**Kick-off: remote sampling robot**

Regional hazmat teams have asked us for a remote-controlled, four-wheeled sampling robot with a six-axis arm and gripper. It goes into chemical, biological or radiological scenes ahead of people, picks up material, and brings it back sealed. We expect to build 10 a year.

**Moving**
- Passes a 1,000 mm doorway. At most 1,250 mm long, and 1,600 mm high ready to travel.
- At most 200 kg complete.
- Turns round in a 1.6 m corridor with the arm folded.
- 8 km/h on firm ground; 120 mm ground clearance.
- 3 hours per charge at 51.2 V nominal. Recharges from a 230 V socket within 10 hours.

**Handling**
- Reach of 1,200 mm from the shoulder, down to the ground beside the vehicle.
- 4 kg at full stretch; 10 kg drawn in to 400 mm from the shoulder.
- Grips objects up to 130 mm across.
- The gripper must fit a tool plate to ISO 9409-1-50-4-M6, so that teams can fit their own tools.
- Brings back at least six separately closed samples of one litre, opened and shut by remote control, and takes an air sample on the way.

**Environment**
- Rain, mud and hosing down afterwards: IP65. From -20 to +40 °C.

**Safety**
- An emergency stop that a bystander can press at least 600 mm above the ground, and a stop by radio.
- The arm must not fall when power fails. A trapped person must be freed without switching the drives on, and a robot with a flat battery must be recoverable.

**Making**
We are a small metalworking shop for machined and welded work. At this volume nothing may need its own mould, forming die or casting pattern. Two fitters assemble each robot, so joints and drives should be built and tested on the bench, and worn units exchanged without hand fitting.

## Design

**What the corridor and the arm ask for**

The 1.6 m corridor settles the steering. With all four wheels steered by 30° and a wheelbase of 568, the turning centre lies 284 / tan 30° = 492 mm from the middle. The outer tyre corner then sweeps a circle of about 2.15 m. Skid steering turns on the spot: a box of 870 by 1,100 over the tyres has a half diagonal of 701, so 1.4 m is enough.

The price is scrubbing torque. At 200 kg and a friction of 0.7, the sideways drag makes 1,962 × 0.7 × 0.284 = 390 N m. Four wheels on a track of 684 overcome that with 285 N each, which is 76 N m at a radius of 266. A 48 V gearmotor with 2.2 N m and 40:1 gives 2.2 × 40 × 0.94 = 83 N m, and 160 at its peak. At 4,000 rpm the wheel turns at 100 rpm, or 10 km/h.

For the shoulder, the worst case is 4 kg at full stretch. The links are 507 from shoulder to elbow, 485 to the wrist and 360 on to the pads: 1,352 in all. I estimate the arm's groups at 11, 6, 5.5 and 2 kg, with centres 0.40, 0.70, 1.07 and 1.28 m out. With the load, that is 22.5 kg m, or about 220 N m at the shoulder. The same sum gives about 90 N m at the elbow. The 10 kg load puts 10 × 9.81 × 0.36 = 35 N m on the wrist, and about 44 with the tool's own weight. If the elbow is folded back behind the shoulder, with forearm and tool straight and level, the load can be 400 from the shoulder and still 845 from the elbow. That takes (5.8 + 10 × 0.845) × 9.81 = 140 N m there.

**A hull as wide as two motors**

The gearmotors lie back to back across the hull. Each fills the space from 8 to 170 mm off the centre line, which fixes the inner width at 340. Between the two pairs stand two battery modules of 13 kg, low down between bulkheads. The electronics tray stands on rubber dampers above them. Batteries, floor-mounted drives and tray go in through a 320 × 554 opening in the deck. The motors, 114 across, come in through 290 × 140 windows in the end walls.

The floor and both ends are one folded 6 mm sheet of 5052. The sides and deck are 10 mm 6061 plate. All of it is laser-cut and TIG welded, and the drive seats are milled after welding, so welding distortion does not reach the axles.

I could hang each wheel on its gearbox. With half the vehicle's weight on one wheel in a skid turn, though, the gearbox face would see 981 N × 0.172 m + 687 N × 0.266 m = 351 N m of tilting. Instead, a turned aluminium housing with two 30206 taper bearings carries the wheel, and the axle's splined end passes on torque only. At the outer bearing the 30 mm axle bends under about 237 N m, or 89 MPa. At the 21.5 mm neck behind the spline, the peak of 160 N m makes 82 MPa in torsion. With notch factors of 2.5 in bending and 2 in torsion, that is 223 and 164 MPa. Quenched and tempered 42CrMo4 bears about 450 and 260 in fatigue, so both hold.

**Six joints from two frames**

Each joint is a bench-built unit: crossed roller bearing, strain wave gear, frameless motor, spring-applied brake, encoders and drive in one line. Planetary gears would be tougher, but 10 arcminutes of play at the shoulder is 3.9 mm at the pads, and I want a hollow centre for cables.

The large frame has a 2 N m motor and 160:1. Allowing three quarters of the motor's torque, the shoulder has 0.75 × 2 × 160 = 240 N m through a size 32 gear. Base and elbow use size 25, limited by the gear to 140 N m. The small frame gives 0.75 × 0.55 × 120 = 49 N m at forearm roll and wrist pitch with size 17. Tool roll has size 14, rated at 14 N m. The shoulder brake holds 2 × 160 = 320 N m when power fails.

Where a joint drives its link, peak torque must not rely on friction between faces. At the shoulder's 484 N m peak, three 6 mm dowels on an 82 circle take 3.9 kN each, 139 MPa in shear. They are pressed into one piece and slip into the other with 0.05 of play, so links can be exchanged without fitting.

The upper arm is milled from 28 mm plate with lattice windows. A welded tube would need its flanges trued afterwards. In the plate both joint seats are bored in one clamping, so the axes stay parallel.

The large joints have a 15 mm bore, and the harness runs through them. The small ones have only 6 mm, so there the harness, 7 to 9 mm thick, loops outside. These loops can snag, so a guard for them has to be worked out, and they limit the tool roll to ±180°.

**Two jaws that do not share a screw**

A single left-and-right-hand screw would be simplest. But between end plates 116 apart, which fit a 160 mm body, its two 15 mm nuts leave 116 - 30 = 86 of opening. The brief wants 130. So each jaw has its own 20 W motor and M8 screw, side by side, and travels 100. Together they open to 150, and up to 100 they still close on the tool axis. Wider objects sit off centre, by 15 at 130 wide.

Each pad presses with 210 N. At a friction of 0.5 on rubber, the pair holds 210 N against 98 N for 10 kg. The M8 thread climbs at about 3°, so it locks itself.

Centring matters for the samples. Eight square one-litre jars stand in a rack, so they cannot turn. The gripper takes a cap by its upright tab and the tool roll unscrews it. The thread needs 6.4 / 4.23 × 360 = 544°, so the gripper must let go and take a fresh grip once.

The arm stands at the rear and the jars at the front, 494 to 624 mm from the base axis. The air pump draws through a filter under a sintered nylon hood, whose inner shelf would be awkward to fold.

**Power and stopping**

The battery holds 51.2 × 50 = 2,560 Wh. It feeds a 125 A fuse, an isolator and two contactors. Two stop buttons and a radio receiver act on a two-channel safety relay, which brakes first and cuts the drives after 1.5 s. A button for each joint lifts that joint's brake with the contactors open. A 24 V socket at the rear feeds the same line, and the wheel brakes too, when the battery is flat.

**Assembly and service**

The order is: weld, machine and paint the hull; floor-mounted drives; gearmotors, then axle units; batteries, tray, end panels and hatch; sample box and air sampler; the arm from the base outward; scanner, antennas and wheels last. An axle unit comes off without opening the hull, because two M4 screws keep the gearmotor in place.

**Check against the brief**

- Width: met, 870. Length: met, 1,134, as the scanner stands 34 beyond the front tyres. It is therefore the first thing to touch a wall, and needs a guard that stands out further. Height: met, 1,440 over the whip antenna.
- Mass: not yet shown. The budget is 181 kg of the 200 allowed, and my sum of the pieces comes slightly above it before cables. These have to be added, and the robot is to be weighed.
- Corridor: met, 1.4 m. Speed: met, 10 km/h by gearing. Ground clearance: 140 under the side plates on unloaded tyres, so met if they sink by less than 20. To be measured.
- Three hours: to be tested. It allows 850 W on average.
- Recharge: 50 Ah at 7 A is just over 7 hours plus the final taper. Met by calculation.
- Reach: met, 1,352. On the ground beside the vehicle: met, about 0.9 m out from the shoulder, with the upper arm level so that it passes 26 over the rear tyre.
- 4 kg stretched out: open, as 220 of 240 N m at the shoulder rests on estimated masses. They have to be summed from the pieces. 10 kg drawn in: 44 of 49 N m at the wrist, but no margin at the elbow, 140 of 140, with forearm and tool straight and level. That pose is to be avoided with 10 kg, so the controller has to bar it. Both loads are to be tested.
- Stability with the arm straight back: about 25 kg m tips and 40 holds. To be tested.
- Grip width: met, 150, for boxes and upright jars. Missed for a ball or a lying pipe over about 95, which is too deep for the 50 mm fingers. At 130 its middle lies 65 deep, so they must be longer than that; the added load on carriages, wrist and elbow has to be worked out. Tool plate: met, with four M6 on a 50 circle and a 31.5 pilot.
- Samples: met in number, with seven jars to fill and an air sampler. Opening, filling and shutting by remote control: to be tested. A loose cap has no rest of its own while the gripper fetches the sample, so one of the eight jars must travel without its cap and lend its neck. That leaves 8 - 1 = 7, and the brief wants six.
- IP65: to be tested on hull and joints. Missed at the gripper's inside, which is wiped by rubber lips and drained; only its motors and bearings are sealed. Bellows would take room from the jaws' travel, so I ask the teams whether an inside that is rinsed and drained will do.
- -20 to +40 °C: to be tested. The battery modules have heaters.
- Stop button: in doubt. The upper one's cap is 602 to 614 above ground, but the tyres sink under the robot's weight. Its post must grow by at least that sink. Radio stop, holding brakes, release of the six joints and recovery: provided, to be tested. Freeing a hand from the jaws with the drives off: missed, as their screws lock themselves and have no release. Each screw needs an end that a key, kept on the robot, can turn from outside. How quickly that frees a hand is to be tested.
- Arm supply: all motors at peak draw 21 A for a moment on a 20 A fuse. I accept that, as a fuse rides through it.
- Ten a year without moulds, forming dies or patterns: met, as our own pieces are cut, machined, folded, welded or sintered.
- Bench building and testing: met for the six joints, each complete with its drive. Assembly by two fitters: to be tried.
- Units exchanged without hand fitting: met for whole joints and links. Inside a joint, shims are still picked and clamps skimmed on the bench.

**Open points**

- Not yet in the model below: the jaws' hand release, the longer fingers, the longer stop post, and guards for scanner and cable loops. All hold up its release.
- The teams' answer on the gripper's inside holds up only the gripper.

design.py (build123d, millimetres) builds the pieces and their assembly, and ends with product, the parts list, where each made piece names the folder of its shop programs. Its other words: bodies: what moves as one, the first standing still; joins: how the copies of a body hold; joints: a tree, each at 0 in the pose drawn; stops: copies that meet at the end of a range; couples: gears, screws, belts and cables; rolls: how it runs on the floor; cables: drawn only; order: each copy with the way it comes from, and how far; show: about six seconds of the product at work; along: threaded on before the wire is fixed; bends: pressed aside as the other moves; yearly: how many are made in a year; spec: the ratings, loads, sizes and flows of such a product; drives: what moves each axis; tools: tool points with their payload; tolerances: datums, sizes and fits that matter, by piece. Part 1 of 6:

FILE: design.py
"""Four-wheeled, skid-steered sampling robot with a six-axis arm. The front is -y, the vehicle's left is +x."""
import math
from functools import cache, partial
from types import SimpleNamespace as Sizes

from build123d import *


# ---------------------------------------------------------------- sizes
PITCH = {2.5: 0.45, 3: 0.5, 4: 0.7, 5: 0.8, 6: 1, 8: 1.25, 10: 1.5, 12: 1.5, 16: 1.5, 20: 1.5}
TAP_DRILL = {2.5: 2.05, 3: 2.5, 4: 3.3, 5: 4.2, 6: 5, 8: 6.8, 10: 8.5, 12: 10.5, 16: 14.5, 20: 18.5}
CLEARANCE = {2.5: 2.9, 3: 3.4, 4: 4.5, 5: 5.5, 6: 6.6, 8: 9, 10: 11}
COUNTERBORE = {3: 6, 4: 7.5, 5: 9.5, 6: 11, 8: 14}
LEAD_IN, SLIP, PRESS = 0.5, 0.04, 0.02  # chamfer of every seat; play of a pilot; interference of a bearing seat
WIDE_SLIP, SEAL_FIT = 0.12, 0.2  # play of a wide pilot; a lip seal's oversize
DOWEL_PLAY, DOWEL_POSITION = 0.05, 0.025  # what the piece that slips onto pressed dowels is reamed over; the zone in which the holes of both pieces lie
BLIND = 6.3  # depth of a thread that must not pierce a 10 mm wall of the hull
# Cable glands by their thread: the thickest cable, hexagon, neck, cap nut and height; an elbow gland's bend lies "up" from its seat, and its mouth "out" from there
GLANDS = {12: Sizes(bore=7, across=15, neck=12, nut=16.8, top=22, up=11, out=27), 16: Sizes(bore=10, across=19, neck=15.2, nut=21.3, top=25, up=13, out=32)}
GLAND_THREAD, BUTTON_IN = 8, 12  # how far a gland and a release button reach behind their seats

# Hull
HULL_HALF, SIDE_T, TUB_T, TUB_R = 180, 10, 6, 9
INSIDE = HULL_HALF - SIDE_T
FLOOR_Z, NOSE_Z, HULL_TOP, TOP_Y = 146, 238, 440, 434
LEAN, CHIN = 9, 18  # the end walls lean back above the nose and are cut away below it
NOSE_Y = TOP_Y + (HULL_TOP - NOSE_Z) * math.tan(math.radians(LEAN))
FLOOR_Y = NOSE_Y - (NOSE_Z - FLOOR_Z) * math.tan(math.radians(CHIN))
DECK_T, DECK_Y, PANEL_T = 10, 440, 4
GASKET_T, GASKET_FREE, LIMITER_D = 2, 3, 9  # the panels' foam is squeezed by a third, down to its limiters
DECK_Z = HULL_TOP + DECK_T
OPENING, HATCH, HATCH_Y = (320, 554), (360, 594, 10), -48  # the tray and the batteries lift out through the deck
HATCH_Z = DECK_Z + HATCH[2]
HATCH_SCREWS = [(x, y) for x in (-173, 173) for y in (-270, -162, -54, 54, 162, 270)] + [(x, y) for x in (-120, -40, 40, 120) for y in (-290, 290)]
HATCH_POCKETS, HATCH_FLOOR = [(-94, 94, -266, -2), (-150, -122, -266, -2), (122, 150, -266, -2), (-150, 150, 208, 266)], 3
FUSE_LID, FUSE_WINDOW, FUSE_Y = (316, 112, 3), (280, 76), 100  # behind the box, over the fuses
FUSE_SCREWS = [(x, y) for x in (-149, -50, 50, 149) for y in (-47, 47)]
STOP_POST, STOP_POST_AT, STOP_POST_PCD, STOP_AERIAL_AT = (44, 124, 68), (110, -4), 56, (36, -4)  # the upper stop button's post: diameter, height, foot
TOW_EYES = [(x, 410) for x in (-150, 150)]
FILLET = 5  # the leg of the hull's welds
SIDE_POCKETS, SIDE_WALL = [(-77, 77, 164, 296), (-178, 178, 306, 428)] + [(*sorted((s * a, s * b)), z0, z1) for s in (-1, 1) for a, b, z0, z1 in ((109, 178, 164, 296), (198, 324, 346, 428), (356, 416, 346, 428))], 4
HATCH_CORD, CORD_OUT = 4, 4.5  # the cord's middle lies this far outside the opening
GROOVE = (1.35, 0.78)  # width and depth of a face seal's groove, in cord diameters
PANEL, WINDOW, PANEL_UP = (2 * (INSIDE - FILLET - 1), 180), (290, 140), 96  # PANEL_UP: its middle, up the slope from the nose
PANEL_TIES = [(x, -60) for x in range(-92, 119, 70)] + [(-104, 14), (-104, 40)]  # threads in the front panel, for tying leads behind it
PANEL_SCREWS = [(x, y) for x in (-154, -51, 51, 154) for y in (-80, 80)] + [(-154, 0), (154, 0)]
BUMPER, BUMPER_DOWN, BUMPER_SCREWS = (338, 50, 12), 24, [(x, -6) for x in (-135, -45, 45, 135)]
PLATE, PLATE_AT = (56, 26, 1), (-46, -71)
BULKHEAD_Y, BULKHEAD_T, BULKHEAD_TOP, BULKHEAD_LIP = 186, 4, 306, 34
BATTERY, BATTERY_Y, POLE_X, BUFFER, BUFFER_X, PAD_FREE = (316, 176, 150), 93, 138, (24, 120, 5), 52, 6
BAR, BAR_X, BAR_SCREWS, DAMPER_Y, DAMPER_H = (30, 436, 12), 95, [(x, y) for x in (-8, 8) for y in (-208, 208)], 185, 12
TRAY, TRAY_Y, TRAY_T = (316, 540, 16), HATCH_Y, 4
TRAY_Z = BULKHEAD_TOP + BAR[2] + DAMPER_H + TRAY_T
BOARD, BOARD_AT, BOARD_UP = (104, 120, 1.6), (92, -108), 10
BOARD_SCREWS = [(x, y) for x in (-47, 47) for y in (-55, 55)] + [(-30, 0), (3, 42), (12, -40), (47, -4)]
BOARD_PLUGS = {"supply": (20, 50), "stop": (-14, 50), "fan": (-42, 34), "pump switch": (-42, 12), "computer": (-42, -12), "pump": (-42, -34), "radio": (-24, -50), "switch": (0, -50), "scanner": (24, -50),
               "wheel brakes": (43, 13), "release in": (-13, 33), "release out": (-15, 14)}
# Bought electrics: body, place on the tray, and each socket on top (x, y, diameter)
UNITS = {
    "Radio": Sizes(size=(100, 70, 28), at=(-80, -278), sockets=[(-30, 0, 9), (0, 0, 12), (30, 0, 10)]),
    "Network switch": Sizes(size=(110, 70, 26), at=(70, -278), sockets=[(x, y, 12) for y in (-16, 16) for x in (-39, -13, 13, 39)]),
    "Safety relay": Sizes(size=(110, 40, 44), at=(-72, -216), sockets=[(x, -10, 9) for x in range(-40, 41, 20)] + [(x, 10, 9) for x in range(-45, 46, 18)]),
    "Stop receiver": Sizes(size=(80, 40, 28), at=(70, -216), sockets=[(-20, 0, 10), (20, 0, 10)]),
    "Computer": Sizes(size=(140, 110, 42), at=(-64, -108), sockets=[(x, -38, 12) for x in (-50, -25, 0, 25, 50)] + [(50, 0, 12)] + [(x, 36, 12) for x in (50, 25, 0, -25)]),
    "Charger": Sizes(size=(180, 100, 48), at=(-46, 15), sockets=[(-70, 30, 14), (70, 30, 14), (-18, -30, 9), (46, 30, 14)]),
    "Converter": Sizes(size=(56, 96, 30), at=(106, 15), sockets=[(0, 30, 12), (0, -30, 12)]),
    "Main fuse": Sizes(size=(60, 34, 24), at=(-108, FUSE_Y), sockets=[(-20, 0, 12), (20, 0, 12), (2, 0, 10)]),
    "Contactor": Sizes(size=(56, 56, 42), at=(-22, FUSE_Y), sockets=[(-16, 10, 12), (16, 10, 12), (0, -18, 8)]),
    "Second contactor": Sizes(size=(56, 56, 42), at=(-36, 176), sockets=[(-16, 10, 12), (16, 10, 12), (0, -18, 8)]),
    "Bus block": Sizes(size=(100, 64, 22), at=(86, FUSE_Y), sockets=[(x, y, 12) for y in (-17, 17) for x in range(-40, 41, 20)]),
}
FAN, FAN_AT, FAN_PITCH = (60, 25), (50, 178), 50  # blows down through the tray, over the batteries and back along the walls
# These give their heat to the hull's floor, and are screwed from below
WHEEL_DRIVE = Sizes(size=(170, 54, 40), at=(0, 368), sockets=[(-74, 0, 14), (-46, 0, 16), (46, 0, 16), (74, 0, 14), (0, 0, 10)])
CHOPPER = Sizes(size=(280, 70, 28), at=(0, -296), sockets=[(110, -20, 12), (128, -20, 12)])
AIR_PUMP = Sizes(size=(64, 46, 90), at=(-94, -8), sockets=[(18, 0, 10)], filter_x=-14, filter_d=30, filter_top=146)
ARM_CONVERTER = Sizes(size=(61, 58, 22), at=(0, 0), sockets=[(0, -14, 8), (0, 14, 8)])  # a half brick
GRIP_DRIVE = Sizes(size=(40, 44, 16), at=(104, 88), sockets=[(-10, 0, 9), (10, 0, 9), (-10, -13, 9)])
EARTH_AT, PANEL_EARTH, TRAY_EARTH = (340, 384), (-70, 10), (128, 196)  # inside the left wall, on the rear panel and on the tray
LUG = 7  # a unit's screws stand this far beyond its ends

# Wheels; along the axle, from the hull's middle
WHEEL_Y, TYRE_R, TYRE_MID, TREAD_ROWS = 284, 266, 342, 24
WHEEL_TURN, RIM_TURN = {-1: 4, 1: 192}, {-1: 0, 1: 90}
RIM_SEAT, RIM_LIP, RIM_HALF, RIM_DISC, RIM_T = 254, 288, 78, 356, 4
STUD_PCD, HUB_PILOT, HUB_FLOOR, HUB_PCD, HUB_CENTRE = 156, 126, 316, 70, (4, 2)
AXLE_D, AXLE_TRACK, AXLE_NOSE, AXLE_FLANGE = 30, 38, 146, 86  # the housing's screws pass the flange
CONE_SEAT, AXLE_WAIST = AXLE_D + PRESS / 2, 29.8  # the cones turn under their load, so their seats are 30 k6; the axle is relieved between them
HUB_DOWEL, HUB_DOWEL_IN = (6, 16), 5  # three, between the hub's three screws, carry the wheel's torque
SPLINE = Sizes(module=1.25, teeth=18, angle=20, shift=0.8, tip=24.75, root=22, length=30, relief=21.5)  # involute spline JIS D 2001, 25 x 18 x 1.25
TAPER, INNER_TAPER, OUTER_TAPER = (30, 62, 17.25), 202, 277.75  # tapered roller bearings 30206
GEAR_SPIGOT, GEAR_PCD, AXLE_FOOT, AXLE_MOUTH, FOOT_D = 80, 100, 14, 304, 124
AXLE_RING, BASE_O_RING = (113, 2), (134, 3)  # O-rings under the axle housing and the base ring: bore, cord
MOTOR_BACK, MOTOR_D, MOTOR_PLUG, MOTOR_HOLD = 8, 112, 46, 22.5  # MOTOR_HOLD: the angle of the two screws that hold it while the axle is off

# Deck box, jars, air sampler
BOX, BOX_Y, BOX_T = (454, 256, 170), -202, 2
BOX_SCREWS, BOX_POSTS = [(x, y) for x in (-108, 108) for y in (-105, 105)], [(-108, 0), (108, 0)]
LID_DROP, JAR_H, CAP_D, CAP_H, CAP_T = 22, 194, 100, 23, 3
JAR_SIDE, JAR_CORNER, RACK_T = 90, 18, 5  # square jars: a rack keeps them from turning, and the box's lid holds them down by their shoulders
JAR_NECK = Sizes(d=90, root=85.8, bore=81, pitch=25.4 / 6, start=1.2, end=11.4)  # round thread DIN 405, Rd 90 x 1/6; it runs from start to end below the rim
LINER, LINER_SET, CAP_RELIEF, CAP_BORE = (76, 91, 2), 1.4, 6.4, 92  # the cap squeezes its liner by 30%; the thread runs out into the liner's recess
JARS = [(x, y) for y in (56, -56) for x in (-162, -54, 54, 162)]
TAB, TAB_FOOT, TAB_SCREWS = (3, 45, 43), 27, [(19, -13), (19, 13)]
HOOD, HOOD_DROP, HOOD_AT, HOOD_WALL, HOOD_SHELF = (120, 80, 224), 20, (-85, -8), 2.5, 128
HOOD_SCREWS = [(x, y) for x in (-67, 67) for y in (-24, 24)]

# Scanner, antennas, cameras
SCANNER, SCANNER_TOP, SCANNER_SCREWS = (102, 105, 174), 496, [(x, z) for x in (-30, 30) for z in (-15, -57)]
CRADLE_Y, CRADLE, SHELF, SHELF_R = -469, (124, 8, 186), 104, 20
CHEEK_T, CHEEK_X, CHEEK_SCREWS, CHEEK_FOOT, CHEEK_HOLE = 12, 56, (-385, -430), 11, (17, -53)
CRADLE_SCREWS, SHELF_SCREWS = [(x, z) for x in (-56, 56) for z in (-14, -60)], [(x, -177) for x in (-40, 0, 40)]
FOOT_SCREWS, FOOT_TOP, FOOT_H = [(x, -152) for x in (-56, 56)], -138, 48
POST_AT, POST_D, POST_H, POST_STUD = (0, -380), 22, 172, (12, 10)
WHIP_AT, WHIP_D, WHIP_TOP, WHIP_SCREWS = (-158, -480), 24, 1440, [(x, y) for x in (-8, 8) for y in (54, 74)]
DECK_GLANDS = [(-14, -358), (32, -358), (90, -358)]
CAMERA, CAMERA_PITCH = (40, 38, 52), 26
FRONT_CAMERA, FRONT_GLAND, FRONT_PORT, VENT_AT = (128, 36), (-118, -26), (-80, -35), (42, -35)
REAR_CAMERA, STOP_AT, ISOLATOR_AT, INLET_AT, REAR_PORT, RELEASE_AT = (0, -30), (-112, 36), (100, 26), (-112, -30), (-66, -44), (62, -44)

# Arm joints: z runs along the axis, 0 at the output face, the drive below it
LARGE = Sizes(tag="Large", bore=100, od=116, width=8, clamp=10, track=104, room=112, pilot=44, pilot_h=4, way=24, link_pcd=82, link=6, link_seal=(94, 2),
              hold_pcd=58, hold=4, dowel=(6, 24), flange=142, seat=-21, mount_pcd=130, mount=5, body=120, groove=-51, cord=2, plate=-24, gear=42, nose=14,
              wall_end=-79, shaft=25, shaft_seal=(32, 4), race=37, race_w=7, hub=28.5, stator=76, stack=26, heads=5, air=46, can=88, can_end=-121,
              spigot=3, shield=7, brake=60, brake_h=16, brake_screw=3, ring=42, board=-153, board_d=92, plug_h=10, inlets=(157, 180, 203),
              tube=18, tube_wall=1.5, tube_seal=24, bush=10, lead=5, bearing="6805",
              x_ring=Sizes(dash=244, cord=3.53, depth=3.15, width=3.9, top=-3.5))
SMALL = Sizes(tag="Small", bore=50, od=66, width=8, clamp=7, track=54, room=62, pilot=18, pilot_h=3, way=0, link_pcd=42, link=4, link_seal=(49, 1.5),
              hold_pcd=27, hold=3, dowel=(3, 18), flange=84, seat=-16, mount_pcd=76, mount=3, body=68, groove=-21, cord=1.5, plate=-17, gear=26.5, nose=8,
              wall_end=-53, shaft=15, shaft_seal=(21, 3), race=24, race_w=5, hub=17.5, stator=50, stack=17, heads=3, air=30, can=62, can_end=-80,
              spigot=2, shield=6, brake=38, brake_h=12, brake_screw=2.5, ring=26, board=-107, board_d=62, plug_h=8, inlets=(),
              tube=8, tube_wall=1, tube_seal=12, bush=8, lead=3, bearing="6802",
              x_ring=Sizes(dash=139, cord=2.62, depth=2.35, width=2.8, top=-2.3))
SHIM_T, RACE_SHIM, END_FLOAT = 0.2, 0.5, 0.05  # friction shim under a flexspline; shim behind a rotor's rear bearing or a lead screw's front one, and the play that it leaves
TUBE_PLAY, TUBE_SEAL_W, TUBE_LEAD_IN, ENCODER_W, REGISTER = 0.05, 3, (0.35, 1), 4.5, 3
READ_HEAD, READ_GAP = (4, 5, 1.6), 0.4  # an encoder's read head, and the air between it and its track
OUTPUT_DOWELS = (45, 180, 315)  # between the link's screws; uneven, so that the link fits one way only
# Strain wave gear sets of the long cup type, to the sizes of the CSG-2A component sets; length runs from the cup's boss to the back of the circular spline
GEARS = {32: Sizes(frame=LARGE, ratio=160, length=42, od=110, spline=14, pilot=(90, 3), pcd=100, count=16, screw=(5, 22), cup=82, boss=(52, 26, 3.2), boss_pcd=40, boss_count=8, boss_screw=(8, 14), wave=13.7, grams=(440, 130, 320)),
         25: Sizes(frame=LARGE, ratio=160, length=34, od=85, spline=10, pilot=(67, 3), pcd=75, count=16, screw=(4, 16), cup=63, boss=(40, 20, 3), boss_pcd=30, boss_count=8, boss_screw=(6, 16), wave=11.3, grams=(200, 70, 150)),
         17: Sizes(frame=SMALL, ratio=120, length=26.5, od=60, spline=6.5, pilot=(48, 2.5), pcd=54, count=16, screw=(3, 12), cup=44, boss=(27.2, 10, 3), boss_pcd=19, boss_count=6, boss_screw=(5, 10), wave=7.6, grams=(70, 25, 55)),
         14: Sizes(frame=SMALL, ratio=100, length=23.5, od=50, spline=6, pilot=(38, 2), pcd=44, count=8, screw=(3, 12), cup=37, boss=(23, 11, 2.4), boss_pcd=17, boss_count=6, boss_screw=(4, 12), wave=7.2, grams=(42, 18, 30))}

# Arm links
BASE_Y, BASE_D, BASE_PCD, BASE_RING, COLLAR_H = 345, 180, 162, 34, 20
NECK_D, NECK_H, TABLE_T, TABLE_PCD, TABLE_ANGLES = 100, 14, 9, 166, (22.5, 67.5, 157.5, 202.5, 292.5, 337.5)
SHOULDER_UP, SHOULDER_X, BRACKET_AF, BRACKET_T = 129, -89, 146, 84
BRACKET_SCREWS = [(x, y) for x in (-52, -25, 2) for y in (-44, 44)]
LINK_DOWEL, WRIST_DOWEL = (5, 12), (4, 10)  # two at each flat joint of the links
SEAT_DOWEL_IN = 15  # how deep the dowels under the shoulder's housing stand in the bracket
BRACKET_DOWELS, TURRET_WAY, TABLE_SEALS = [(-38, y) for y in (-28, 28)], 20, {"Table O-ring": (46, 2), "Bracket O-ring": (24, 2)}
BRACKET_SKIRT, BRACKET_SPARES = (-42, 56), (-29, -40)  # where its sides draw in, and to what; spare threads in its front, closed by screws
SERVICE, SERVICE_AT, SERVICE_SCREWS = (64, 80, 3), (-8, -63), [(x, y) for x in (-24, -8, 8, 24) for y in (-35, 35)]
MOTOR_TUBE_AF, MOTOR_TUBE_L, TUBE_WALL, LID_T = 116, 87, 4, 3
HUB_D, HUB_FLANGE, HUB_FLANGE_T, HUB_RING_PCD = 98, 150, 8, 136
UPPER_ARM, ARM_W, ARM_T, ARM_HEAD, CHANNEL_D, ARM_RIM = 507, 152, 28, 78, 14, 9
CHANNEL, LATTICE_FROM, LATTICE_PITCH, LATTICE_WEB = (84, 436), 66, 86, 16
ARM_COVER, ARM_COVER_SCREWS = (78, 406, 1.5), [(x, y) for x in (92, 192, 292, 392) for y in (-71.5, 71.5)]
ARM_SPARES, ELBOW_SPARE = (-14, -46, -78), -41  # spare threads, closed by screws: down the arm's front edge from the elbow, and on the elbow housing
# The harness crosses the open upper arm in its jacket, from a gland on the hub to one in the elbow housing
HUB_WAY, HUB_SPOT, WAY_SLOTS, WAY_DEEP = 20, (23, 1.5), [(30, 100, 23), (378, CHANNEL[1], 16)], 24  # the hub's gland and its spot face; the arm's slots (from, to, width)
ARM_DRAIN = (110, 12, 3)  # leads rain from the slot round the hub's foot and out at the arm's lower end: diameter, width, depth
ELBOW_AF, ELBOW_CORNER, ELBOW_L, ELBOW_DOWN, ELBOW_FLOOR, ELBOW_CABLE = 132, 34, 52, 100, 16, -78
ELBOW_TUBE, ELBOW_TUBE_L, ELBOW_TUBE_TOP = (150, 128, 33), 97, 54
ELBOW_TIES = [(x, y) for x in (48, -90) for y in (-29, 29)]
CASE, CASE_SCREWS, CASE_CABLE = (148, 108, 68), [(x, y) for x in (-58, -34) for y in (-19, 19)], (-46, 17)
CASE_LID_SCREWS, CASE_UNIT = [(x, y) for x in (-69, 69) for y in (-49, 49)], (22, 0)
CASE_OUTLET, ELBOW_INLET, ELBOW_LID_T = (14, 51), (-24, -42), 4  # the converter's 24 V lead runs outside, from the case's end to the elbow's lid
FOREARM, FOREARM_OFFSET, FOREARM_MID = 485, -15, 37.5
FORE_PLATE, FORE_HEAD, FORE_T, FORE_BOSS, FORE_POCKET, FORE_FLOOR = 171, 142, 61, 8, 120, 34
FORE_WAY, FORE_WALL, FORE_SLOT = 19.5, 62, 24  # the harness crosses the window between two glands: its height, the first one's wall, the slot for the second
FORE_SCREWS = [(x, y) for x in (-14, 12) for y in (-34, 34)]
FORE_DOWELS, WRIST_DOWELS = [(-1, y) for y in (-42, 42)], [(x, 0) for x in (35, 70)]
WRIST_AF, WRIST_BORE, FORE_HOUSING, ROLL_RING, RING_D, CORNER_PCD = 108, 98, 160, 22, 116, 107
FORE_TONGUE = (40, FOREARM_OFFSET + WRIST_AF / 2 + 7, FOREARM_OFFSET + WRIST_AF / 2 + 0.2)  # the plate's tongue over the housing: length, top, underside
ROLL_GLAND = 66  # along the forearm housing
WRIST_SIDE, WRIST_L, WRIST_DISC, WRIST_TAB = 9.5, 102, (96, 13), (28, 76, 44)
WRIST_FLAT = 27  # lets the tool housing swing down to a right angle
WRIST_TAB_SCREWS, WRIST_GLAND = [(x, y) for x in (40, 66) for y in (-13, 13)], -64
TOOL_OUTLINE = [(155, -43, 2, 11), (155, 141, 2, 11), (72, 141, 4, 60), (-44, 36, 4, 50), (-44, -43, 30, 38)]  # each corner with its outer and inner radius
TOOL_W, TOOL_WALL, TOOL_TOP, TOOL_TOP_WALL = 84, 3.5, 155, 8
TOOL_SCREWS = [(150.5, -38.5), (151, 53), (150.5, 136.5), (73.5, 137), (-40, 34.5), (-32.5, -31.5)]
TOOL_SIDE_GLAND, TOOL_TOP_GLAND = (96, -8), (50, 62)
TOOL_PORTS = [(y, 71) for y in (90, 130)]  # in the top, for the leak test; closed by screws
TOOL_SEAM = (139, 0.5)  # the top is in one piece with the walls, and its seam is engraved: place, depth
# Each joint has a button that lifts its brake: the base's on the rear panel, the others in a wall beside their drives
BASE_BUTTON, LARGE_BUTTON, ROLL_BUTTON, WRIST_BUTTON, TOOL_BUTTON = (100, -44), -137, 103, -94, (138, 45)
BARREL_L, TOOL_FLANGE = 65, (63, 22)  # tool flange ISO 9409-1-50-4-M6
TOOL_PCD, TOOL_PILOT = 50, 31.5

# Gripper: y is its length, z the tool axis
GRIPPER, GRIP_WALL, GRIP_FLOOR, GRIP_COVER = (80, 160, 61), 4, 5, 9
GRIP_SCREWS, GRIP_GLAND = [(x, y) for x in (-35.5, 35.5) for y in (-75.5, 75.5)], (29, -49)
END_REAR, END_FRONT, END_T, END_HALF, END_SCREW_X = -54, 62, 11, 33.5, 23
END_RELIEF, END_BOSS = 5, 10  # the end plates are cut back for the carriages: how deep, and the radius that stays round each bearing
LEAD_X, LEAD_Z, ROD_X, GRIP_MOTOR_Z, TEETH, MODULE = 11.5, 45, 28, 25, 20, 1
CARRIAGE, SLEEVE, JAW_X, JAW_SCREWS = 26, 12, 7, (-10, -2)
STROKE, GRIP_WIDTH = 100, 150  # each jaw's travel, on a drive of its own; the widest opening. At work the pads shut on the tool axis
PARKED = {1: 56, -1: 50}  # where the front and the rear pad are parked while the arm is folded
FINGER, PAD = (25, 9, 50), (23, 34, 3)
NECK, LIP, SILL = 6, (20, 1.5, 1), 1.5  # each carriage's neck runs in a narrow slit, and turns down the rubber lip that shuts it: the lip's width, thickness and overlap; the slot's floor
GRIP_DRAINS = [(x, y) for x in (-29, 29) for y in (-69, 69)]
# The wrist camera looks at the pads from the gripper's left side: its lens, and how far it leans to the front and inward
EYE, EYE_AT, EYE_LEAN, EYE_HOLES, EYE_GLAND = (28, 40), (13, -14, 62), (30, 35), (8, 22), (40, 16)
EYE_BRACKET, EYE_SCREWS = (3, 38, 40, -38, -8), [(-32, -16), (-32, -30)]  # thickness, its two legs, its two edges

ARM_LEAN, ELBOW_BEND, WRIST_BEND = 2.5, 140.5, 103.5


# ---------------------------------------------------------------- features
def polar(radius, angle):
    return radius * math.cos(math.radians(angle)), radius * math.sin(math.radians(angle))


def spots(points, z=0, down=False):
    """Places on the level z; a screw there stands head up, or head down."""
    return [Location((x, y, z), (180 * down, 0, 0)) for x, y in points]


def ring(pcd, count, start=0, z=0, down=False):
    return spots([polar(pcd / 2, start + 360 * k / count) for k in range(count)], z, down)


def facing(origin, way, across=None):
    return Plane(origin, x_dir=across, z_dir=way).location


def section(*corners):
    """Half section of a turned piece, from corners (diameter, z) or (diameter, z, chamfer)."""
    at, points = [Vector(c[0] / 2, c[1]) for c in corners], []
    for k, corner in enumerate(corners):
        sides = (at[k - 1], at[(k + 1) % len(at)])
        points += [at[k] + (side - at[k]).normalized() * corner[2] for side in sides] if len(corner) > 2 else [at[k]]
    with BuildSketch(Plane.XZ) as half:
        Polygon(*[(p.X, p.Y) for p in points], align=None)
    return half.sketch


def outline(corners, plane=Plane.XY):
    """A flat outline from corners (x, y) or (x, y, radius)."""
    with BuildSketch(plane) as flat:
        Polygon(*[c[:2] for c in corners], align=None)
        for corner in (c for c in corners if len(c) > 2):
            fillet(flat.vertices().sort_by_distance((*corner[:2], 0))[0], corner[2])
    return flat.sketch


def beside(points, distance):
    """The corners of a line that runs that far to the left of the line through points."""
    at = [Vector(*p[:2]) for p in points]
    left = [(b - a).normalized().rotate(Axis.Z, 90) for a, b in zip(at, at[1:])]
    moves = [left[0], *[(a + b) / (1 + a.dot(b)) for a, b in zip(left, left[1:])], left[-1]]
    return [((p + m * distance).X, (p + m * distance).Y) for p, m in zip(at, moves)]


def bent(points, thickness, radius, plane):
    """Section of a sheet that is bent to the left at each corner; points lie on its outside."""
    inner = beside(points, thickness)
    return outline([points[0], *[(*p, radius + thickness) for p in points[1:-1]], points[-1], inner[-1], *[(*p, radius) for p in inner[-2:0:-1]], inner[0]], plane)


def cut_corners(length, width, corner, x=0):
    a, b = length / 2, width / 2
    return [(x + u, v) for u, v in ((a, corner - b), (a, b - corner), (a - corner, b), (corner - a, b), (-a, b - corner), (-a, corner - b), (corner - a, -b), (a - corner, -b))]


def octagon(across):
    return cut_corners(across, across, across * (1 - math.sqrt(0.5)))


class Bore(BasePartObject):
    """A hole below the place where it is put, from its half section."""

    def __init__(self, *corners):
        super().__init__(Solid.revolve(section((0, corners[0][1]), *corners, *([(0, corners[-1][1])] if corners[-1][0] else [])).face(), 360, Axis.Z), mode=Mode.SUBTRACT)


def point(d, z):
    return (d, z), (0, z - d / 2 * math.tan(math.radians(20)))


def tapped(size, depth, through=False):
    Bore((size, 0), (size, -depth), *(() if through else ((TAP_DRILL[size], -depth), *point(TAP_DRILL[size], -depth - 2 * PITCH[size]))))


def screw_hole(size, depth, sunk=0):
    Bore(*([(COUNTERBORE[size], 0), (COUNTERBORE[size], -sunk)] if sunk else []), (CLEARANCE[size], -sunk), (CLEARANCE[size], -depth))


def countersunk(size, depth):
    Bore((2.24 * size, 0), (CLEARANCE[size], (CLEARANCE[size] - 2.24 * size) / 2), (CLEARANCE[size], -depth))


def drilled(d, depth, blind=False):
    Bore((d, 0), *(point(d, -depth) if blind else [(d, -depth)]))


def slip_size(dowel):
    """The reamer for the piece that slips onto a dowel: it takes up the dowel's m6 and the scatter of the holes in both pieces."""
    return round(dowel[0] + DOWEL_PLAY, 2)


def dowel_hole(dowel, slip=False):
    """Reamed H7, for half of a dowel."""
    drilled(slip_size(dowel) if slip else dowel[0], dowel[1] / 2 + 2, blind=True)


def gland_way(depth):
    """The thread of a harness gland, whose core hole runs on for the cable."""
    tapped(16, GLAND_THREAD + 3)
    drilled(TAP_DRILL[16], depth)


def seat(d, depth):
    """A bored seat with its lead-in."""
    Bore((d + 2 * LEAD_IN, 0), (d, -LEAD_IN), (d, -depth))


ON_FLOOR = (Align.CENTER, Align.CENTER, Align.MIN)
HANGING = (Align.CENTER, Align.CENTER, Align.MAX)


def make_ring(bore, d, z0, z1, edge=0):
    with BuildPart() as piece:
        revolve(section(*[(*c, edge) if edge else c for c in ((bore, z0), (d, z0), (d, z1), (bore, z1))]), Axis.Z)
    return piece.part


def make_flat(corners, thickness, *holes):
    """A flat piece, with holes as (diameter, points)."""
    with BuildPart() as piece:
        extrude(outline(corners), thickness, dir=(0, 0, 1))
        for d, points in holes:
            with Locations(*spots(points, thickness)):
                drilled(d, thickness)
    return piece.part


def rounded(length, width, radius, x=0, y=0):
    return [(x + u * length / 2, y + v * width / 2, radius) for u, v in ((1, -1), (1, 1), (-1, 1), (-1, -1))]


def face_groove(bore, cord, z=0, up=False):
    """For an O-ring, in a face at z that looks down, or up."""
    middle, width, floor = bore + cord, GROOVE[0] * cord, z + GROOVE[1] * cord * (-1 if up else 1)
    revolve(section((middle - width, z), (middle + width, z), (middle + width, floor), (middle - width, floor)), Axis.Z, mode=Mode.SUBTRACT)


# ---------------------------------------------------------------- hull
SLOPE = facing((0, -NOSE_Y, NOSE_Z), (0, *polar(1, 180 - LEAN)), (1, 0, 0)) * Pos(0, PANEL_UP, 0)
CHIN_FACE = facing((0, -NOSE_Y, NOSE_Z), (0, *polar(1, 180 + CHIN)), (1, 0, 0))
ENDS = {-1: Location(), 1: Rot(0, 0, 180)}
TUB_LINE = [(-TOP_Y, HULL_TOP), (-NOSE_Y, NOSE_Z), (-FLOOR_Y, FLOOR_Z), (FLOOR_Y, FLOOR_Z), (NOSE_Y, NOSE_Z), (TOP_Y, HULL_TOP)]


def lugs(unit):
    x, y = unit.size[0] / 2 + LUG, unit.size[1] / 2 - 10
    return [(u, v) for u in (-x, x) for v in ((-y, y) if unit.size[1] > 60 else (0,))]


def placed_lugs(unit, at=None):
    at = at or unit.at
    return [(at[0] + x, at[1] + y) for x, y in lugs(unit)]


def floor_screws(unit):
    return [(u * (unit.size[0] / 2 - 12), v * (unit.size[1] / 2 - 9)) for u in (-1, 1) for v in (-1, 1)]


FLOOR_UNITS = [*[("Wheel drive", WHEEL_DRIVE, end * Pos(*WHEEL_DRIVE.at)) for end in ENDS.values()], ("Brake chopper", CHOPPER, Pos(*CHOPPER.at))]


def make_hull_side():
    """x is the hull's length, y its height. It stands proud of the tub, for the fillet welds."""
    edge = beside(TUB_LINE, -(GASKET_T + PANEL_T))
    with BuildPart() as piece:
        extrude(outline([(-DECK_Y, HULL_TOP, 2), *[(*p, 12) for p in edge[1:-1]], (DECK_Y, HULL_TOP, 2)]), SIDE_T, dir=(0, 0, 1))
        for x0, x1, y0, y1 in SIDE_POCKETS:
            extrude(outline(rounded(x1 - x0, y1 - y0, 11, (x0 + x1) / 2, (y0 + y1) / 2)), SIDE_T - SIDE_WALL, dir=(0, 0, 1), mode=Mode.SUBTRACT)
        with Locations(*spots([(-WHEEL_Y, TYRE_R), (WHEEL_Y, TYRE_R)], SIDE_T)):
            with Locations(*ring(GEAR_PCD, 2, MOTOR_HOLD)):
                countersunk(4, SIDE_T)
            drilled(GEAR_SPIGOT, SIDE_T)
            with Locations(*ring(GEAR_PCD, 4, 45)):
                screw_hole(8, SIDE_T)
            with Locations(*ring(GEAR_PCD, 4)):
                tapped(8, SIDE_T, through=True)
        with Locations(*spots([EARTH_AT], down=True)):
            tapped(4, BLIND)
    return piece.part


def make_hull_tub():
    with BuildPart() as piece:
        extrude(bent(TUB_LINE, TUB_T, TUB_R, Plane.YZ), INSIDE, both=True)
        for end in ENDS.values():
            with BuildSketch(Plane(end * SLOPE)):
                RectangleRounded(*WINDOW, 12)
            extrude(amount=-TUB_T, mode=Mode.SUBTRACT)
            with Locations(*[end * SLOPE * at for at in spots(PANEL_SCREWS)]):
                tapped(5, TUB_T, through=True)
            with Locations(*[end * CHIN_FACE * Pos(0, -BUMPER_DOWN) * at for at in spots(BUMPER_SCREWS)]):
                screw_hole(5, TUB_T)
        with Locations(*[at * spot for name, unit, at in FLOOR_UNITS for spot in spots(floor_screws(unit), FLOOR_Z, down=True)]):
            countersunk(5, TUB_T)
    return piece.part


def make_bulkhead():
    with BuildPart() as piece:
        extrude(bent([(BULKHEAD_Y + BULKHEAD_LIP, BULKHEAD_TOP), (BULKHEAD_Y, BULKHEAD_TOP), (BULKHEAD_Y, FLOOR_Z + TUB_T)], BULKHEAD_T, 5, Plane.YZ), INSIDE, both=True)
        with BuildSketch(Plane.XZ.offset(-BULKHEAD_Y)):
            with Locations(*[(x, 228) for x in (-104, 0, 104)]):
                RectangleRounded(84, 96, 16)
        extrude(amount=-BULKHEAD_T, mode=Mode.SUBTRACT)
        with Locations(*spots([(side * BAR_X + x, y) for side in (-1, 1) for x, y in BAR_SCREWS if y > 0], BULKHEAD_TOP)):
            tapped(4, BULKHEAD_T, through=True)
    return piece.part


def shifted(points, at):
    return [(at[0] + x, at[1] + y) for x, y in points]


HOOD_GLAND = (HOOD_AT[0] + 47, HOOD_AT[1] + 24)
STOP_POST_SCREWS = [polar(STOP_POST_PCD / 2, 45 + 90 * k) for k in range(4)]


def make_deck():
    with BuildPart() as piece:
        extrude(outline(rounded(2 * HULL_HALF, 2 * DECK_Y, 3)), -DECK_T, dir=(0, 0, 1))
        extrude(outline(rounded(*OPENING, 8, y=HATCH_Y)), -DECK_T, dir=(0, 0, 1), mode=Mode.SUBTRACT)
        with Locations((0, BASE_Y)):
            drilled(LARGE.body + 2, DECK_T)
            with Locations(*ring(BASE_PCD, 8, 22.5)):
                tapped(8, DECK_T, through=True)
        with Locations(*spots(shifted(HATCH_SCREWS, (0, HATCH_Y)) + shifted(WHIP_SCREWS, WHIP_AT) + [(x, y) for x in (-CHEEK_X, CHEEK_X) for y in CHEEK_SCREWS])):
            tapped(5, BLIND)
        with Locations(*spots([*DECK_GLANDS, POST_AT])):
            tapped(12, DECK_T, through=True)
        with Locations(*spots(TOW_EYES)):
            tapped(10, DECK_T, through=True)
    return piece.part


def cord_line(out=0):
    """The middle line of the hatch's cord, or a line that far outside it."""
    return outline(rounded(*[size + 2 * (CORD_OUT + out) for size in OPENING], 13 + out))


def make_hatch():
    """Carries the box and the air sampler on blind threads, in the ribs between its pockets"""
    width, length, t = HATCH
    with BuildPart() as piece:
        extrude(outline(rounded(width, length, 3)), t, dir=(0, 0, 1))
        for side, mode in ((1, Mode.SUBTRACT), (-1, Mode.ADD)):
            extrude(cord_line(side * GROOVE[0] * HATCH_CORD / 2), GROOVE[1] * HATCH_CORD, dir=(0, 0, 1), mode=mode)
        for x0, x1, y0, y1 in HATCH_POCKETS:
            extrude(outline(rounded(x1 - x0, y1 - y0, 11, (x0 + x1) / 2, (y0 + y1) / 2)), t - HATCH_FLOOR, dir=(0, 0, 1), mode=Mode.SUBTRACT)
        extrude(outline(rounded(*FUSE_WINDOW, 12, y=FUSE_Y - HATCH_Y)), t, dir=(0, 0, 1), mode=Mode.SUBTRACT)
        with Locations(*spots(HATCH_SCREWS, t)):
            screw_hole(5, t, sunk=5)
        with Locations((0, -HATCH_Y, t)):
            with Locations(*shifted(BOX_SCREWS, (0, BOX_Y)), *shifted(HOOD_SCREWS, HOOD_AT), *placed_lugs(AIR_PUMP), *shifted(STOP_POST_SCREWS, STOP_POST_AT)):
                tapped(4, BLIND)
            with Locations(*shifted(BOX_POSTS, (0, BOX_Y)), *shifted(FUSE_SCREWS, (0, FUSE_Y))):
                tapped(5, BLIND)
            with Locations(HOOD_GLAND, STOP_POST_AT, STOP_AERIAL_AT):
                tapped(12, t, through=True)
    return piece.part


def make_hatch_cord():
    path = cord_line().wire()
    with BuildPart() as piece:
        with BuildSketch(Plane(path @ 0, z_dir=path % 0)):
            Circle(HATCH_CORD / 2)
        sweep(path=path)
    return piece.part


def make_gasket(size, window, screws):
    with BuildPart() as piece:
        with BuildSketch():
            RectangleRounded(*size[:2], 5)
            RectangleRounded(*window, 12, mode=Mode.SUBTRACT)
            with Locations(*screws):
                Circle(LIMITER_D / 2, mode=Mode.SUBTRACT)
        extrude(amount=GASKET_FREE)
    return piece.part


def make_panel_gasket():
    return make_gasket(PANEL, WINDOW, PANEL_SCREWS)


def make_fuse_gasket():
    return make_gasket(FUSE_LID, FUSE_WINDOW, FUSE_SCREWS)


def make_fuse_lid():
    return make_flat(rounded(*FUSE_LID[:2], 5), FUSE_LID[2], (CLEARANCE[5], FUSE_SCREWS))


def make_stop_post():
    """Lifts the upper stop button above 600 from the ground"""
    d, height, foot = STOP_POST
    with BuildPart() as piece:
        revolve(section((d - 7, 0), (foot, 0), (foot, 5, 1), (d, 5, 1.5), (d, height, 1.5), (22.3, height), (22.3, height - PANEL_T), (d - 7, height - PANEL_T)), Axis.Z)
        with Locations(*spots(STOP_POST_SCREWS, 5)):
            screw_hole(4, 5)
    return piece.part


def make_tow_eye():  # DIN 580 M10
    with BuildPart() as piece:
        revolve(section((0, -17), (10, -17, 0.8), (10, 0), (25, 0), (25, 3), (17, 9), (0, 9)), Axis.Z)
        with Locations(facing((0, 0, 22.5), (1, 0, 0))):
            Torus(17.5, 4.8)
    return piece.part


def camera_screws(at):
    return shifted([(0, -CAMERA_PITCH / 2), (0, CAMERA_PITCH / 2)], at)


ISOLATOR_SCREWS = shifted([(x, y) for x in (-24, 24) for y in (-24, 24)], ISOLATOR_AT)


def make_front_panel():
    return make_flat(rounded(*PANEL, 5), PANEL_T, (CLEARANCE[5], PANEL_SCREWS), (CLEARANCE[4], camera_screws(FRONT_CAMERA)), (10, [FRONT_CAMERA]), (12, [FRONT_GLAND, FRONT_PORT, VENT_AT]), (4, PANEL_TIES))


def make_rear_panel():
    return make_flat(rounded(*PANEL, 5), PANEL_T, (CLEARANCE[5], PANEL_SCREWS), (CLEARANCE[4], camera_screws(REAR_CAMERA)), (10, [REAR_CAMERA]),
                     (22.3, [STOP_AT]), (20.3, [INLET_AT]), (12, [REAR_PORT, RELEASE_AT, BASE_BUTTON]), (50, [ISOLATOR_AT]), (4, [*ISOLATOR_SCREWS, PANEL_EARTH]))


def make_bumper():
    with BuildPart() as piece:
        Box(*BUMPER, align=ON_FLOOR)
        chamfer(piece.edges().group_by(Axis.Z)[-1].sort_by(Axis.Y)[-1], 8)
        chamfer(piece.edges().group_by(Axis.Z)[0].filter_by(Axis.Y), FILLET)  # clears the welds
        with Locations(*spots(BUMPER_SCREWS, down=True)):
            tapped(5, 8.5)
    return piece.part


def make_type_plate():
    return make_flat(rounded(*PLATE[:2], 2), PLATE[2])


def make_battery_bar():
    return make_flat(rounded(*BAR[:2], 4), BAR[2], (CLEARANCE[4], BAR_SCREWS), (5, [(0, -DAMPER_Y), (0, DAMPER_Y)]))


BATTERY_TOP = FLOOR_Z + TUB_T + BATTERY[2]


def make_battery_pad():
    return make_flat(rounded(BAR[0] - 2, 2 * BULKHEAD_Y - 24, 3), PAD_FREE)


SIDE_BUFFER_T = INSIDE - BATTERY[0] // 2


def make_buffer(thickness):
    return make_flat(rounded(*BUFFER[:2], 3), thickness)


DAMPERS = [(x, y) for x in (-BAR_X, BAR_X) for y in (-DAMPER_Y, DAMPER_Y)]
FAN_SCREWS = [(x * FAN_PITCH / 2, y * FAN_PITCH / 2) for x in (-1, 1) for y in (-1, 1)]


def make_tray():
    half = TRAY[0] / 2
    with BuildPart() as piece:
        extrude(bent([(-half, TRAY[2]), (-half, -TRAY_T), (half, -TRAY_T), (half, TRAY[2])], TRAY_T, 4, Plane.XZ.offset(-TRAY_Y)), TRAY[1] / 2, both=True)
        with Locations(*spots(DAMPERS)):
            screw_hole(5, TRAY_T)
        with Locations(FAN_AT):
            drilled(FAN[0] - 3, TRAY_T)
        with Locations(*spots([TRAY_EARTH, *shifted(FAN_SCREWS, FAN_AT), *[p for unit in UNITS.values() for p in placed_lugs(unit)]])):
            tapped(4, TRAY_T, through=True)
        with Locations(*spots(shifted(BOARD_SCREWS, BOARD_AT))):
            tapped(3, TRAY_T, through=True)
    return piece.part


def make_power_board():
    return make_flat(rounded(*BOARD[:2], 3), BOARD[2], (3.2, BOARD_SCREWS))


SOCKET_H, LUG_T = 8, 4


def add_sockets(unit):
    for x, y, d in unit.sockets:
        add(Pos(x, y, unit.size[2]) * make_socket(d))


def make_socket(d):
    with BuildPart() as keyed:
        Cylinder(d / 2, SOCKET_H, align=ON_FLOOR)
        with Locations((d / 2, 0)):
            Box(2, 2, SOCKET_H - 2, align=ON_FLOOR)
    return keyed.part

def make_unit(unit):
    """A bought electrical unit on its lugs, with keyed sockets on top"""
    length, width, height = unit.size
    with BuildPart() as piece:
        extrude(outline(rounded(length + 4 * LUG - 4, width, 3)), LUG_T, dir=(0, 0, 1))
        extrude(outline(rounded(length, width - 1, 4)), height, dir=(0, 0, 1))
        add_sockets(unit)
        with Locations(*spots(lugs(unit), LUG_T)):
            screw_hole(4, LUG_T)
    return piece.part


def make_floor_unit(unit):
    """The same, with threads in its cooling face"""
    with BuildPart() as piece:
        extrude(outline(rounded(*unit.size[:2], 4)), unit.size[2], dir=(0, 0, 1))
        add_sockets(unit)
        with Locations(*spots(floor_screws(unit), down=True)):
            drilled(5, 10)
    return piece.part


def make_fan():
    """Frame, motor and struts; its blades are left out"""
    side, height = FAN
    with BuildPart() as piece:
        extrude(outline(rounded(side, side, 4)), height, dir=(0, 0, 1))
        with Locations((0, 0, height)):
            drilled(side - 3, height)
            with Locations(*FAN_SCREWS):
                screw_hole(4, height)
            Cylinder(14, height - 2, align=HANGING)
            with PolarLocations(0, 4, angular_range=180):
                Box(side - 2, 2, 3, align=HANGING)
    return piece.part


def make_air_pump():
    """Draws through the filter holder on top, and blows out at its foot"""
    with BuildPart() as piece:
        add(make_unit(AIR_PUMP))
        with Locations((AIR_PUMP.filter_x, 0, AIR_PUMP.filter_top)):
            Cylinder(AIR_PUMP.filter_d / 2, AIR_PUMP.filter_top - AIR_PUMP.size[2], align=HANGING)
            drilled(AIR_PUMP.filter_d - 5, 8)
        with Locations(facing((0, AIR_PUMP.size[1] / 2 - 0.5, 24), (0, 1, 0))):
            drilled(8, 6)
    return piece.part


POLE_H, HANDLE = 14, (110, 24, 22)


def make_battery():
    with BuildPart() as piece:
        extrude(outline(rounded(*BATTERY[:2], 10)), BATTERY[2], dir=(0, 0, 1))
        chamfer(piece.edges().group_by(Axis.Z)[0], 4)
        with Locations(*[(x, 0, BATTERY[2]) for x in (-POLE_X, POLE_X)]):
            Box(22, 26, POLE_H, align=ON_FLOOR)
        span, strap, rise = HANDLE
        with Locations((0, 0, BATTERY[2])):
            Box(span - 8, 70, 16, align=HANGING, mode=Mode.SUBTRACT)
        extrude(bent([(x * span / 2, BATTERY[2] + z) for x, z in ((1, 0), (1, rise), (-1, rise), (-1, 0))], 4, 6, Plane.XZ), strap / 2, both=True)
    return piece.part


def make_spacer(size, across, length, stud, depth, sides=6):
    """A bought spacer or damper: a stud below, a tapped hole above."""
    with BuildPart() as piece:
        with BuildSketch():
            RegularPolygon(across / 2, 6, major_radius=False) if sides else Circle(across / 2)
        extrude(amount=length)
        Cylinder(size / 2, stud, align=HANGING)
        with Locations((0, 0, length)):
            drilled(size, depth)
    return piece.part


def make_bush(bore, d, length):
    """A bought rubber sleeve for a hole of diameter d, with its collar on z = 0."""
    return make_fitting((bore, -length), (d + SEAL_FIT, -length, 0.15), (d + SEAL_FIT, 0), (d + 1.4, 0), (d + 1.4, 1), (bore, 1))


def make_fitting(*corners):
    """A round bought fitting, from its half section."""
    with BuildPart() as piece:
        revolve(section(*corners), Axis.Z)
    return piece.part


def make_isolator():
    with BuildPart() as piece:
        extrude(outline(rounded(62, 62, 6)), 4, dir=(0, 0, 1))
        revolve(section((0, -44), (49, -44, 2), (49, 0), (42, 0), (42, 12, 2), (0, 12)), Axis.Z)
        with Locations((0, 0, 12)):
            Box(40, 9, 14, align=ON_FLOOR)
        with Locations(*[(x, 0, -44) for x in (-13, 13)]):
            Cylinder(6, SOCKET_H, align=HANGING)
        with Locations(*spots(shifted(ISOLATOR_SCREWS, (-ISOLATOR_AT[0], -ISOLATOR_AT[1])), 4)):
            screw_hole(4, 4)
    return piece.part


def make_gland(size):
    g = GLANDS[size]
    with BuildPart() as piece:
        revolve(section((g.bore, -GLAND_THREAD), (size, -GLAND_THREAD), (size, 0), (g.neck, 0), (g.neck, 5.5), (g.nut, 5.5), (g.nut, g.top - 6), (g.nut - 1, g.top - 4.8), (g.neck, g.top), (g.bore, g.top)), Axis.Z)
        with BuildSketch():
            RegularPolygon(g.across / 2, 6, major_radius=False)
            Circle(g.bore / 2, mode=Mode.SUBTRACT)
        extrude(amount=3.5)
    return piece.part


def make_elbow_gland(size):
    g = GLANDS[size]
    with BuildPart() as piece:
        revolve(section((0, -4), (size, -4), (size, 0), (size + 5, 0), (size + 5, g.up + size / 2 + 2, 3), (0, g.up + size / 2 + 2)), Axis.Z)
        with Locations(facing((0, 0, g.up), (1, 0, 0))):
            add(make_fitting((0, 0), (size + 1, 0), (size + 1, g.up), (size + 4, g.up), (size + 4, g.out - 5), (size - 1, g.out), (0, g.out)))
        with Locations(facing((g.out, 0, g.up), (1, 0, 0))):
            drilled(g.bore + 0.4, g.out + size / 3)
        with Locations(*spots([(0, 0)], -4, down=True)):
            drilled(g.bore, g.up + 4)
    return piece.part


def make_release_button():
    """Its plunger lies sunk in a collar, so that nothing but a finger presses it"""
    return make_fitting((0, -BUTTON_IN), (10, -BUTTON_IN), (10, -6), (12, -6), (12, 0), (17, 0), (17, 5, 0.5), (13, 5), (13, 2.5), (0, 3))


def make_camera():
    with BuildPart() as piece:
        extrude(outline(rounded(*CAMERA[:2], 4)), CAMERA[2], dir=(0, 0, 1))
        with Locations((0, 0, CAMERA[2])):
            Bore((30, 0), (27, -2), (16, -2), (16, -1), (0, -0.2))
            with Locations(*ring(42, 4, 45)):
                drilled(4, 1)
        Cylinder(4.5, 8, align=HANGING)
        with Locations(*spots(camera_screws((0, 0)), down=True)):
            drilled(4, 8)
    return piece.part


# ---------------------------------------------------------------- wheels: z runs outward along the axle
def make_gearmotor():
    with BuildPart() as piece:
        revolve(section((0, MOTOR_BACK), (88, MOTOR_BACK, 3), (88, 34), (MOTOR_D, 34, 2), (MOTOR_D, 104, 2), (88, 104), (88, INSIDE - 14), (114, INSIDE - 14, 1), (114, INSIDE),
                        (GEAR_SPIGOT - SLIP, INSIDE), (GEAR_SPIGOT - SLIP, INSIDE + 4, 1.5), (40.1, INSIDE + 4), (40.1, AXLE_NOSE - 6), (0, AXLE_NOSE - 6)), Axis.Z)
        with Locations(*ring(GEAR_PCD, 4, 45, INSIDE)):
            drilled(8, 14)
        with Locations(*ring(GEAR_PCD, 4, MOTOR_HOLD, INSIDE)):
            drilled(4, 12)
        with Locations(facing((0, MOTOR_D / 2 - 2, MOTOR_PLUG), (0, 1, 0))):
            Cylinder(9, 8, align=ON_FLOOR)
    return piece.part


def spline_section(z, play=0):
    """The axle's involute spline; with play, the gearbox output's."""
    s = SPLINE
    pitch_r, root, tip = s.module * s.teeth / 2, s.root / 2 + 3 * play, s.tip / 2 + 3 * play
    thickness = s.module * (math.pi / 2 + 2 * s.shift * math.tan(math.radians(s.angle))) + play

    def involute(r):
        angle = math.acos(pitch_r * math.cos(math.radians(s.angle)) / r)
        return math.tan(angle) - angle

    def half_tooth(r):
        return math.degrees(thickness / 2 / pitch_r + involute(pitch_r) - involute(r))
    with BuildSketch(Plane.XY.offset(z)) as teeth:
        with BuildLine():
            for a in (90 + 360 * k / s.teeth for k in range(s.teeth)):
                for side in (-1, 1):
                    ThreePointArc(*[polar(r, a + side * half_tooth(r)) for r in (root, (root + tip) / 2, tip)])
                ThreePointArc(*[polar(tip, a + side * half_tooth(tip)) for side in (-1, 0, 1)])
                ThreePointArc(polar(root, a + half_tooth(root)), polar(root, a + 180 / s.teeth), polar(root, a + 360 / s.teeth - half_tooth(root)))
        make_face()
    return teeth.sketch


def make_gearmotor_output():
    with BuildPart() as piece:
        revolve(section((0, AXLE_NOSE - 5.9), (40, AXLE_NOSE - 5.9), (40, INSIDE + 4), (SPLINE.tip + 1.5, INSIDE + 4), (SPLINE.root - 0.5, INSIDE + 2), (0, INSIDE + 2)), Axis.Z)
        extrude(spline_section(AXLE_NOSE - 0.5, SLIP), SPLINE.length, dir=(0, 0, 1), mode=Mode.SUBTRACT)
    return piece.part


def make_axle_housing():
    """The axle's end in the gearbox centres it before its screws are tightened."""
    foot, race, width = HULL_HALF + AXLE_FOOT, TAPER[1] - 0.06, TAPER[2]  # R7, to stay tight in warm aluminium
    with BuildPart() as piece:
        revolve(section((race, HULL_HALF - 5, 1), (GEAR_SPIGOT - WIDE_SLIP, HULL_HALF - 5, LEAD_IN), (GEAR_SPIGOT - WIDE_SLIP, HULL_HALF), (FOOT_D, HULL_HALF, LEAD_IN), (FOOT_D, foot, 1), (76, foot, 3),
                        (76, AXLE_MOUTH, 1), (race, AXLE_MOUTH, 1), (race, OUTER_TAPER), (56, OUTER_TAPER), (56, INNER_TAPER + width), (race, INNER_TAPER + width)), Axis.Z)
        face_groove(*AXLE_RING, HULL_HALF)
        with Locations(*ring(GEAR_PCD, 8, 0, foot)):
            screw_hole(8, AXLE_FOOT)
    return piece.part


AXLE_SHOULDER, AXLE_THREAD = OUTER_TAPER + TAPER[2], (188, INNER_TAPER + 1)
AXLE_ROUNDS = [(CONE_SEAT, AXLE_THREAD[1], INNER_TAPER + TAPER[2]), (AXLE_WAIST, INNER_TAPER + TAPER[2], OUTER_TAPER), (CONE_SEAT, OUTER_TAPER, AXLE_SHOULDER)]  # diameter, from, to


def hub_screws(z):
    return ring(HUB_PCD, 3, 180, z)


def hub_dowels(z, down=False):
    return ring(HUB_PCD, 3, 0, z, down)


def make_axle():
    spline_end = AXLE_NOSE + SPLINE.length
    with BuildPart() as piece:
        extrude(spline_section(AXLE_NOSE), SPLINE.length, dir=(0, 0, 1))
        revolve(section((SPLINE.tip - 2, AXLE_NOSE), (SPLINE.tip + 2, AXLE_NOSE), (SPLINE.tip + 2, AXLE_NOSE + 2)), Axis.Z, mode=Mode.SUBTRACT)
        revolve(section((0, spline_end), (SPLINE.relief, spline_end), (SPLINE.relief, AXLE_THREAD[0]), (AXLE_D, AXLE_THREAD[0], 1.2), (AXLE_D, AXLE_THREAD[1]),
                        *[(d, z) for d, *ends in AXLE_ROUNDS for z in ends], (AXLE_TRACK, AXLE_SHOULDER, 1), (AXLE_TRACK, HUB_FLOOR - 10, 1),
                        (AXLE_FLANGE - SLIP, HUB_FLOOR - 10, LEAD_IN), (AXLE_FLANGE - SLIP, HUB_FLOOR + 2, LEAD_IN), (0, HUB_FLOOR + 2)), Axis.Z)
        with Locations(*hub_screws(HUB_FLOOR + 2)):
            tapped(8, 12, through=True)
        with Locations(*hub_dowels(HUB_FLOOR + 2)):
            drilled(HUB_DOWEL[0], 12)
    return piece.part


def make_taper(cup):
    """The cup or the cone of a tapered roller bearing 30206, with the cone's back face on z = 0"""
    bore, d, width = TAPER
    with BuildPart() as piece:
        revolve(section((56.2, 3.25), (d, 3.25, 0.5), (d, width, 1), (48.2, width)) if cup else section((bore, 0, 1), (46, 0), (56, 3.25), (48.7, 16), (bore, 16, 0.5)), Axis.Z)
    return piece.part


def make_locknut():  # KM6, M30 x 1.5
    with BuildPart() as piece:
        revolve(section((AXLE_D, -7), (45, -7), (45, -2), (38, 0), (AXLE_D, 0)), Axis.Z)
        with PolarLocations(22.5, 4):
            Box(4, 5, 7, align=HANGING, mode=Mode.SUBTRACT)
    return piece.part


def make_lip_seal(shaft, d, mouth, back):
    """Its lip and open side, at the height "mouth", face the grease"""
    wall, way = min(1.2, (d - shaft) / 8), math.copysign(1, back - mouth)
    floor = back - 1.2 * way
    with BuildPart() as piece:
        revolve(section((d + SEAL_FIT, mouth, 0.3), (d + SEAL_FIT, back, 0.3), (shaft + wall, back), (shaft - SEAL_FIT, mouth + way), (shaft + wall, mouth + 0.4 * way),
                        (shaft + 2.5 * wall, floor), (d - 2 * wall, floor), (d - 2 * wall, mouth)), Axis.Z)
    return piece.part


HUB_FACE, STUD_FLANGE = HUB_FLOOR + 12, 14


def make_hub():
    with BuildPart() as piece:
        revolve(section((0, HUB_FLOOR + 2), (AXLE_FLANGE, HUB_FLOOR + 2), (AXLE_FLANGE, HUB_FLOOR, LEAD_IN), (HUB_PILOT - 2, HUB_FLOOR, 2), (HUB_PILOT - 2, RIM_DISC - STUD_FLANGE), (182, RIM_DISC - STUD_FLANGE, 1),
                        (182, RIM_DISC, 1), (HUB_PILOT - 0.2, RIM_DISC), (HUB_PILOT - 0.2, RIM_DISC + RIM_T, 1), (116, RIM_DISC + RIM_T, 1), (116, HUB_FACE), (0, HUB_FACE)), Axis.Z)
        with Locations(*hub_screws(HUB_FACE)):
            screw_hole(8, 12)
        with Locations(*hub_dowels(HUB_FLOOR + 2, down=True)):
            drilled(slip_size(HUB_DOWEL), HUB_DOWEL_IN + 1.5, blind=True)
        with Locations((0, 0, HUB_FACE)):
            drilled(*HUB_CENTRE, blind=True)
        with Locations(*ring(STUD_PCD, 4, 0, RIM_DISC)):
            tapped(10, STUD_FLANGE, through=True)
    return piece.part


WELL_R = 108
VALVE = Rot(0, 0, -135) * facing((WELL_R, 0, TYRE_MID + 36), (-1, 0, 0))


def make_rim():
    """A pressed 10 x 5.5 rim: lips, bead seats, well, and a dished disc on four studs."""
    seat_r, lip_r = RIM_SEAT / 2, RIM_LIP / 2
    air = [(lip_r, RIM_HALF - 4), (lip_r - 4, RIM_HALF - 8), (seat_r, RIM_HALF - 8), (seat_r, 54), (WELL_R + 2.5, 46)]
    open_side = [(WELL_R, 47.5, 4), (seat_r - 2.5, 55.5, 4), (seat_r - 2.5, RIM_HALF - 5.5, 6), (lip_r - 5, RIM_HALF - 5.5), (lip_r - 3, RIM_HALF), (lip_r, RIM_HALF)]
    barrel = [(c[0], -c[1], *c[2:]) for c in air] + air[::-1] + open_side[::-1] + [(c[0], -c[1], *c[2:]) for c in open_side]
    with BuildPart() as piece:
        revolve(outline([(c[0], TYRE_MID + c[1], *c[2:]) for c in barrel], Plane.XZ), Axis.Z)
        face = RIM_DISC + RIM_T
        revolve(outline([(HUB_PILOT / 2, RIM_DISC), (96, RIM_DISC, 3), (102, RIM_DISC - 12), (WELL_R + 1, RIM_DISC - 14), (WELL_R + 1, RIM_DISC - 10), (105, RIM_DISC - 9), (98.5, face, 6),
                         (HUB_PILOT / 2 + 2, face, 2), (HUB_PILOT / 2 + 2, face + 5), (HUB_PILOT / 2, face + 5)], Plane.XZ), Axis.Z)
        with Locations(*ring(STUD_PCD, 4, 0, face)):
            screw_hole(10, RIM_T)
        with Locations(VALVE * Pos(0, 0, 1)):
            drilled(11.4, 5)
    return piece.part


def knob(across, around, waist):
    """A waisted knob, which lies along the longer of its two sizes."""
    a, b = max(across, around) / 2, min(across, around) / 2
    half = [(a, -b * 0.55), (a, b * 0.55), (a * 0.6, b), (0, waist / 2), (-a * 0.6, b)]
    return [(u, v) if across > around else (-v, u) for u, v in half + [(-u, -v) for u, v in half]]


CROWN, CROWN_R, SHOULDER_R, SHOULDER_AT, TREAD = 256, 112, 68, 30, 10  # the casing's crown, its two radii, and the angle at which they meet
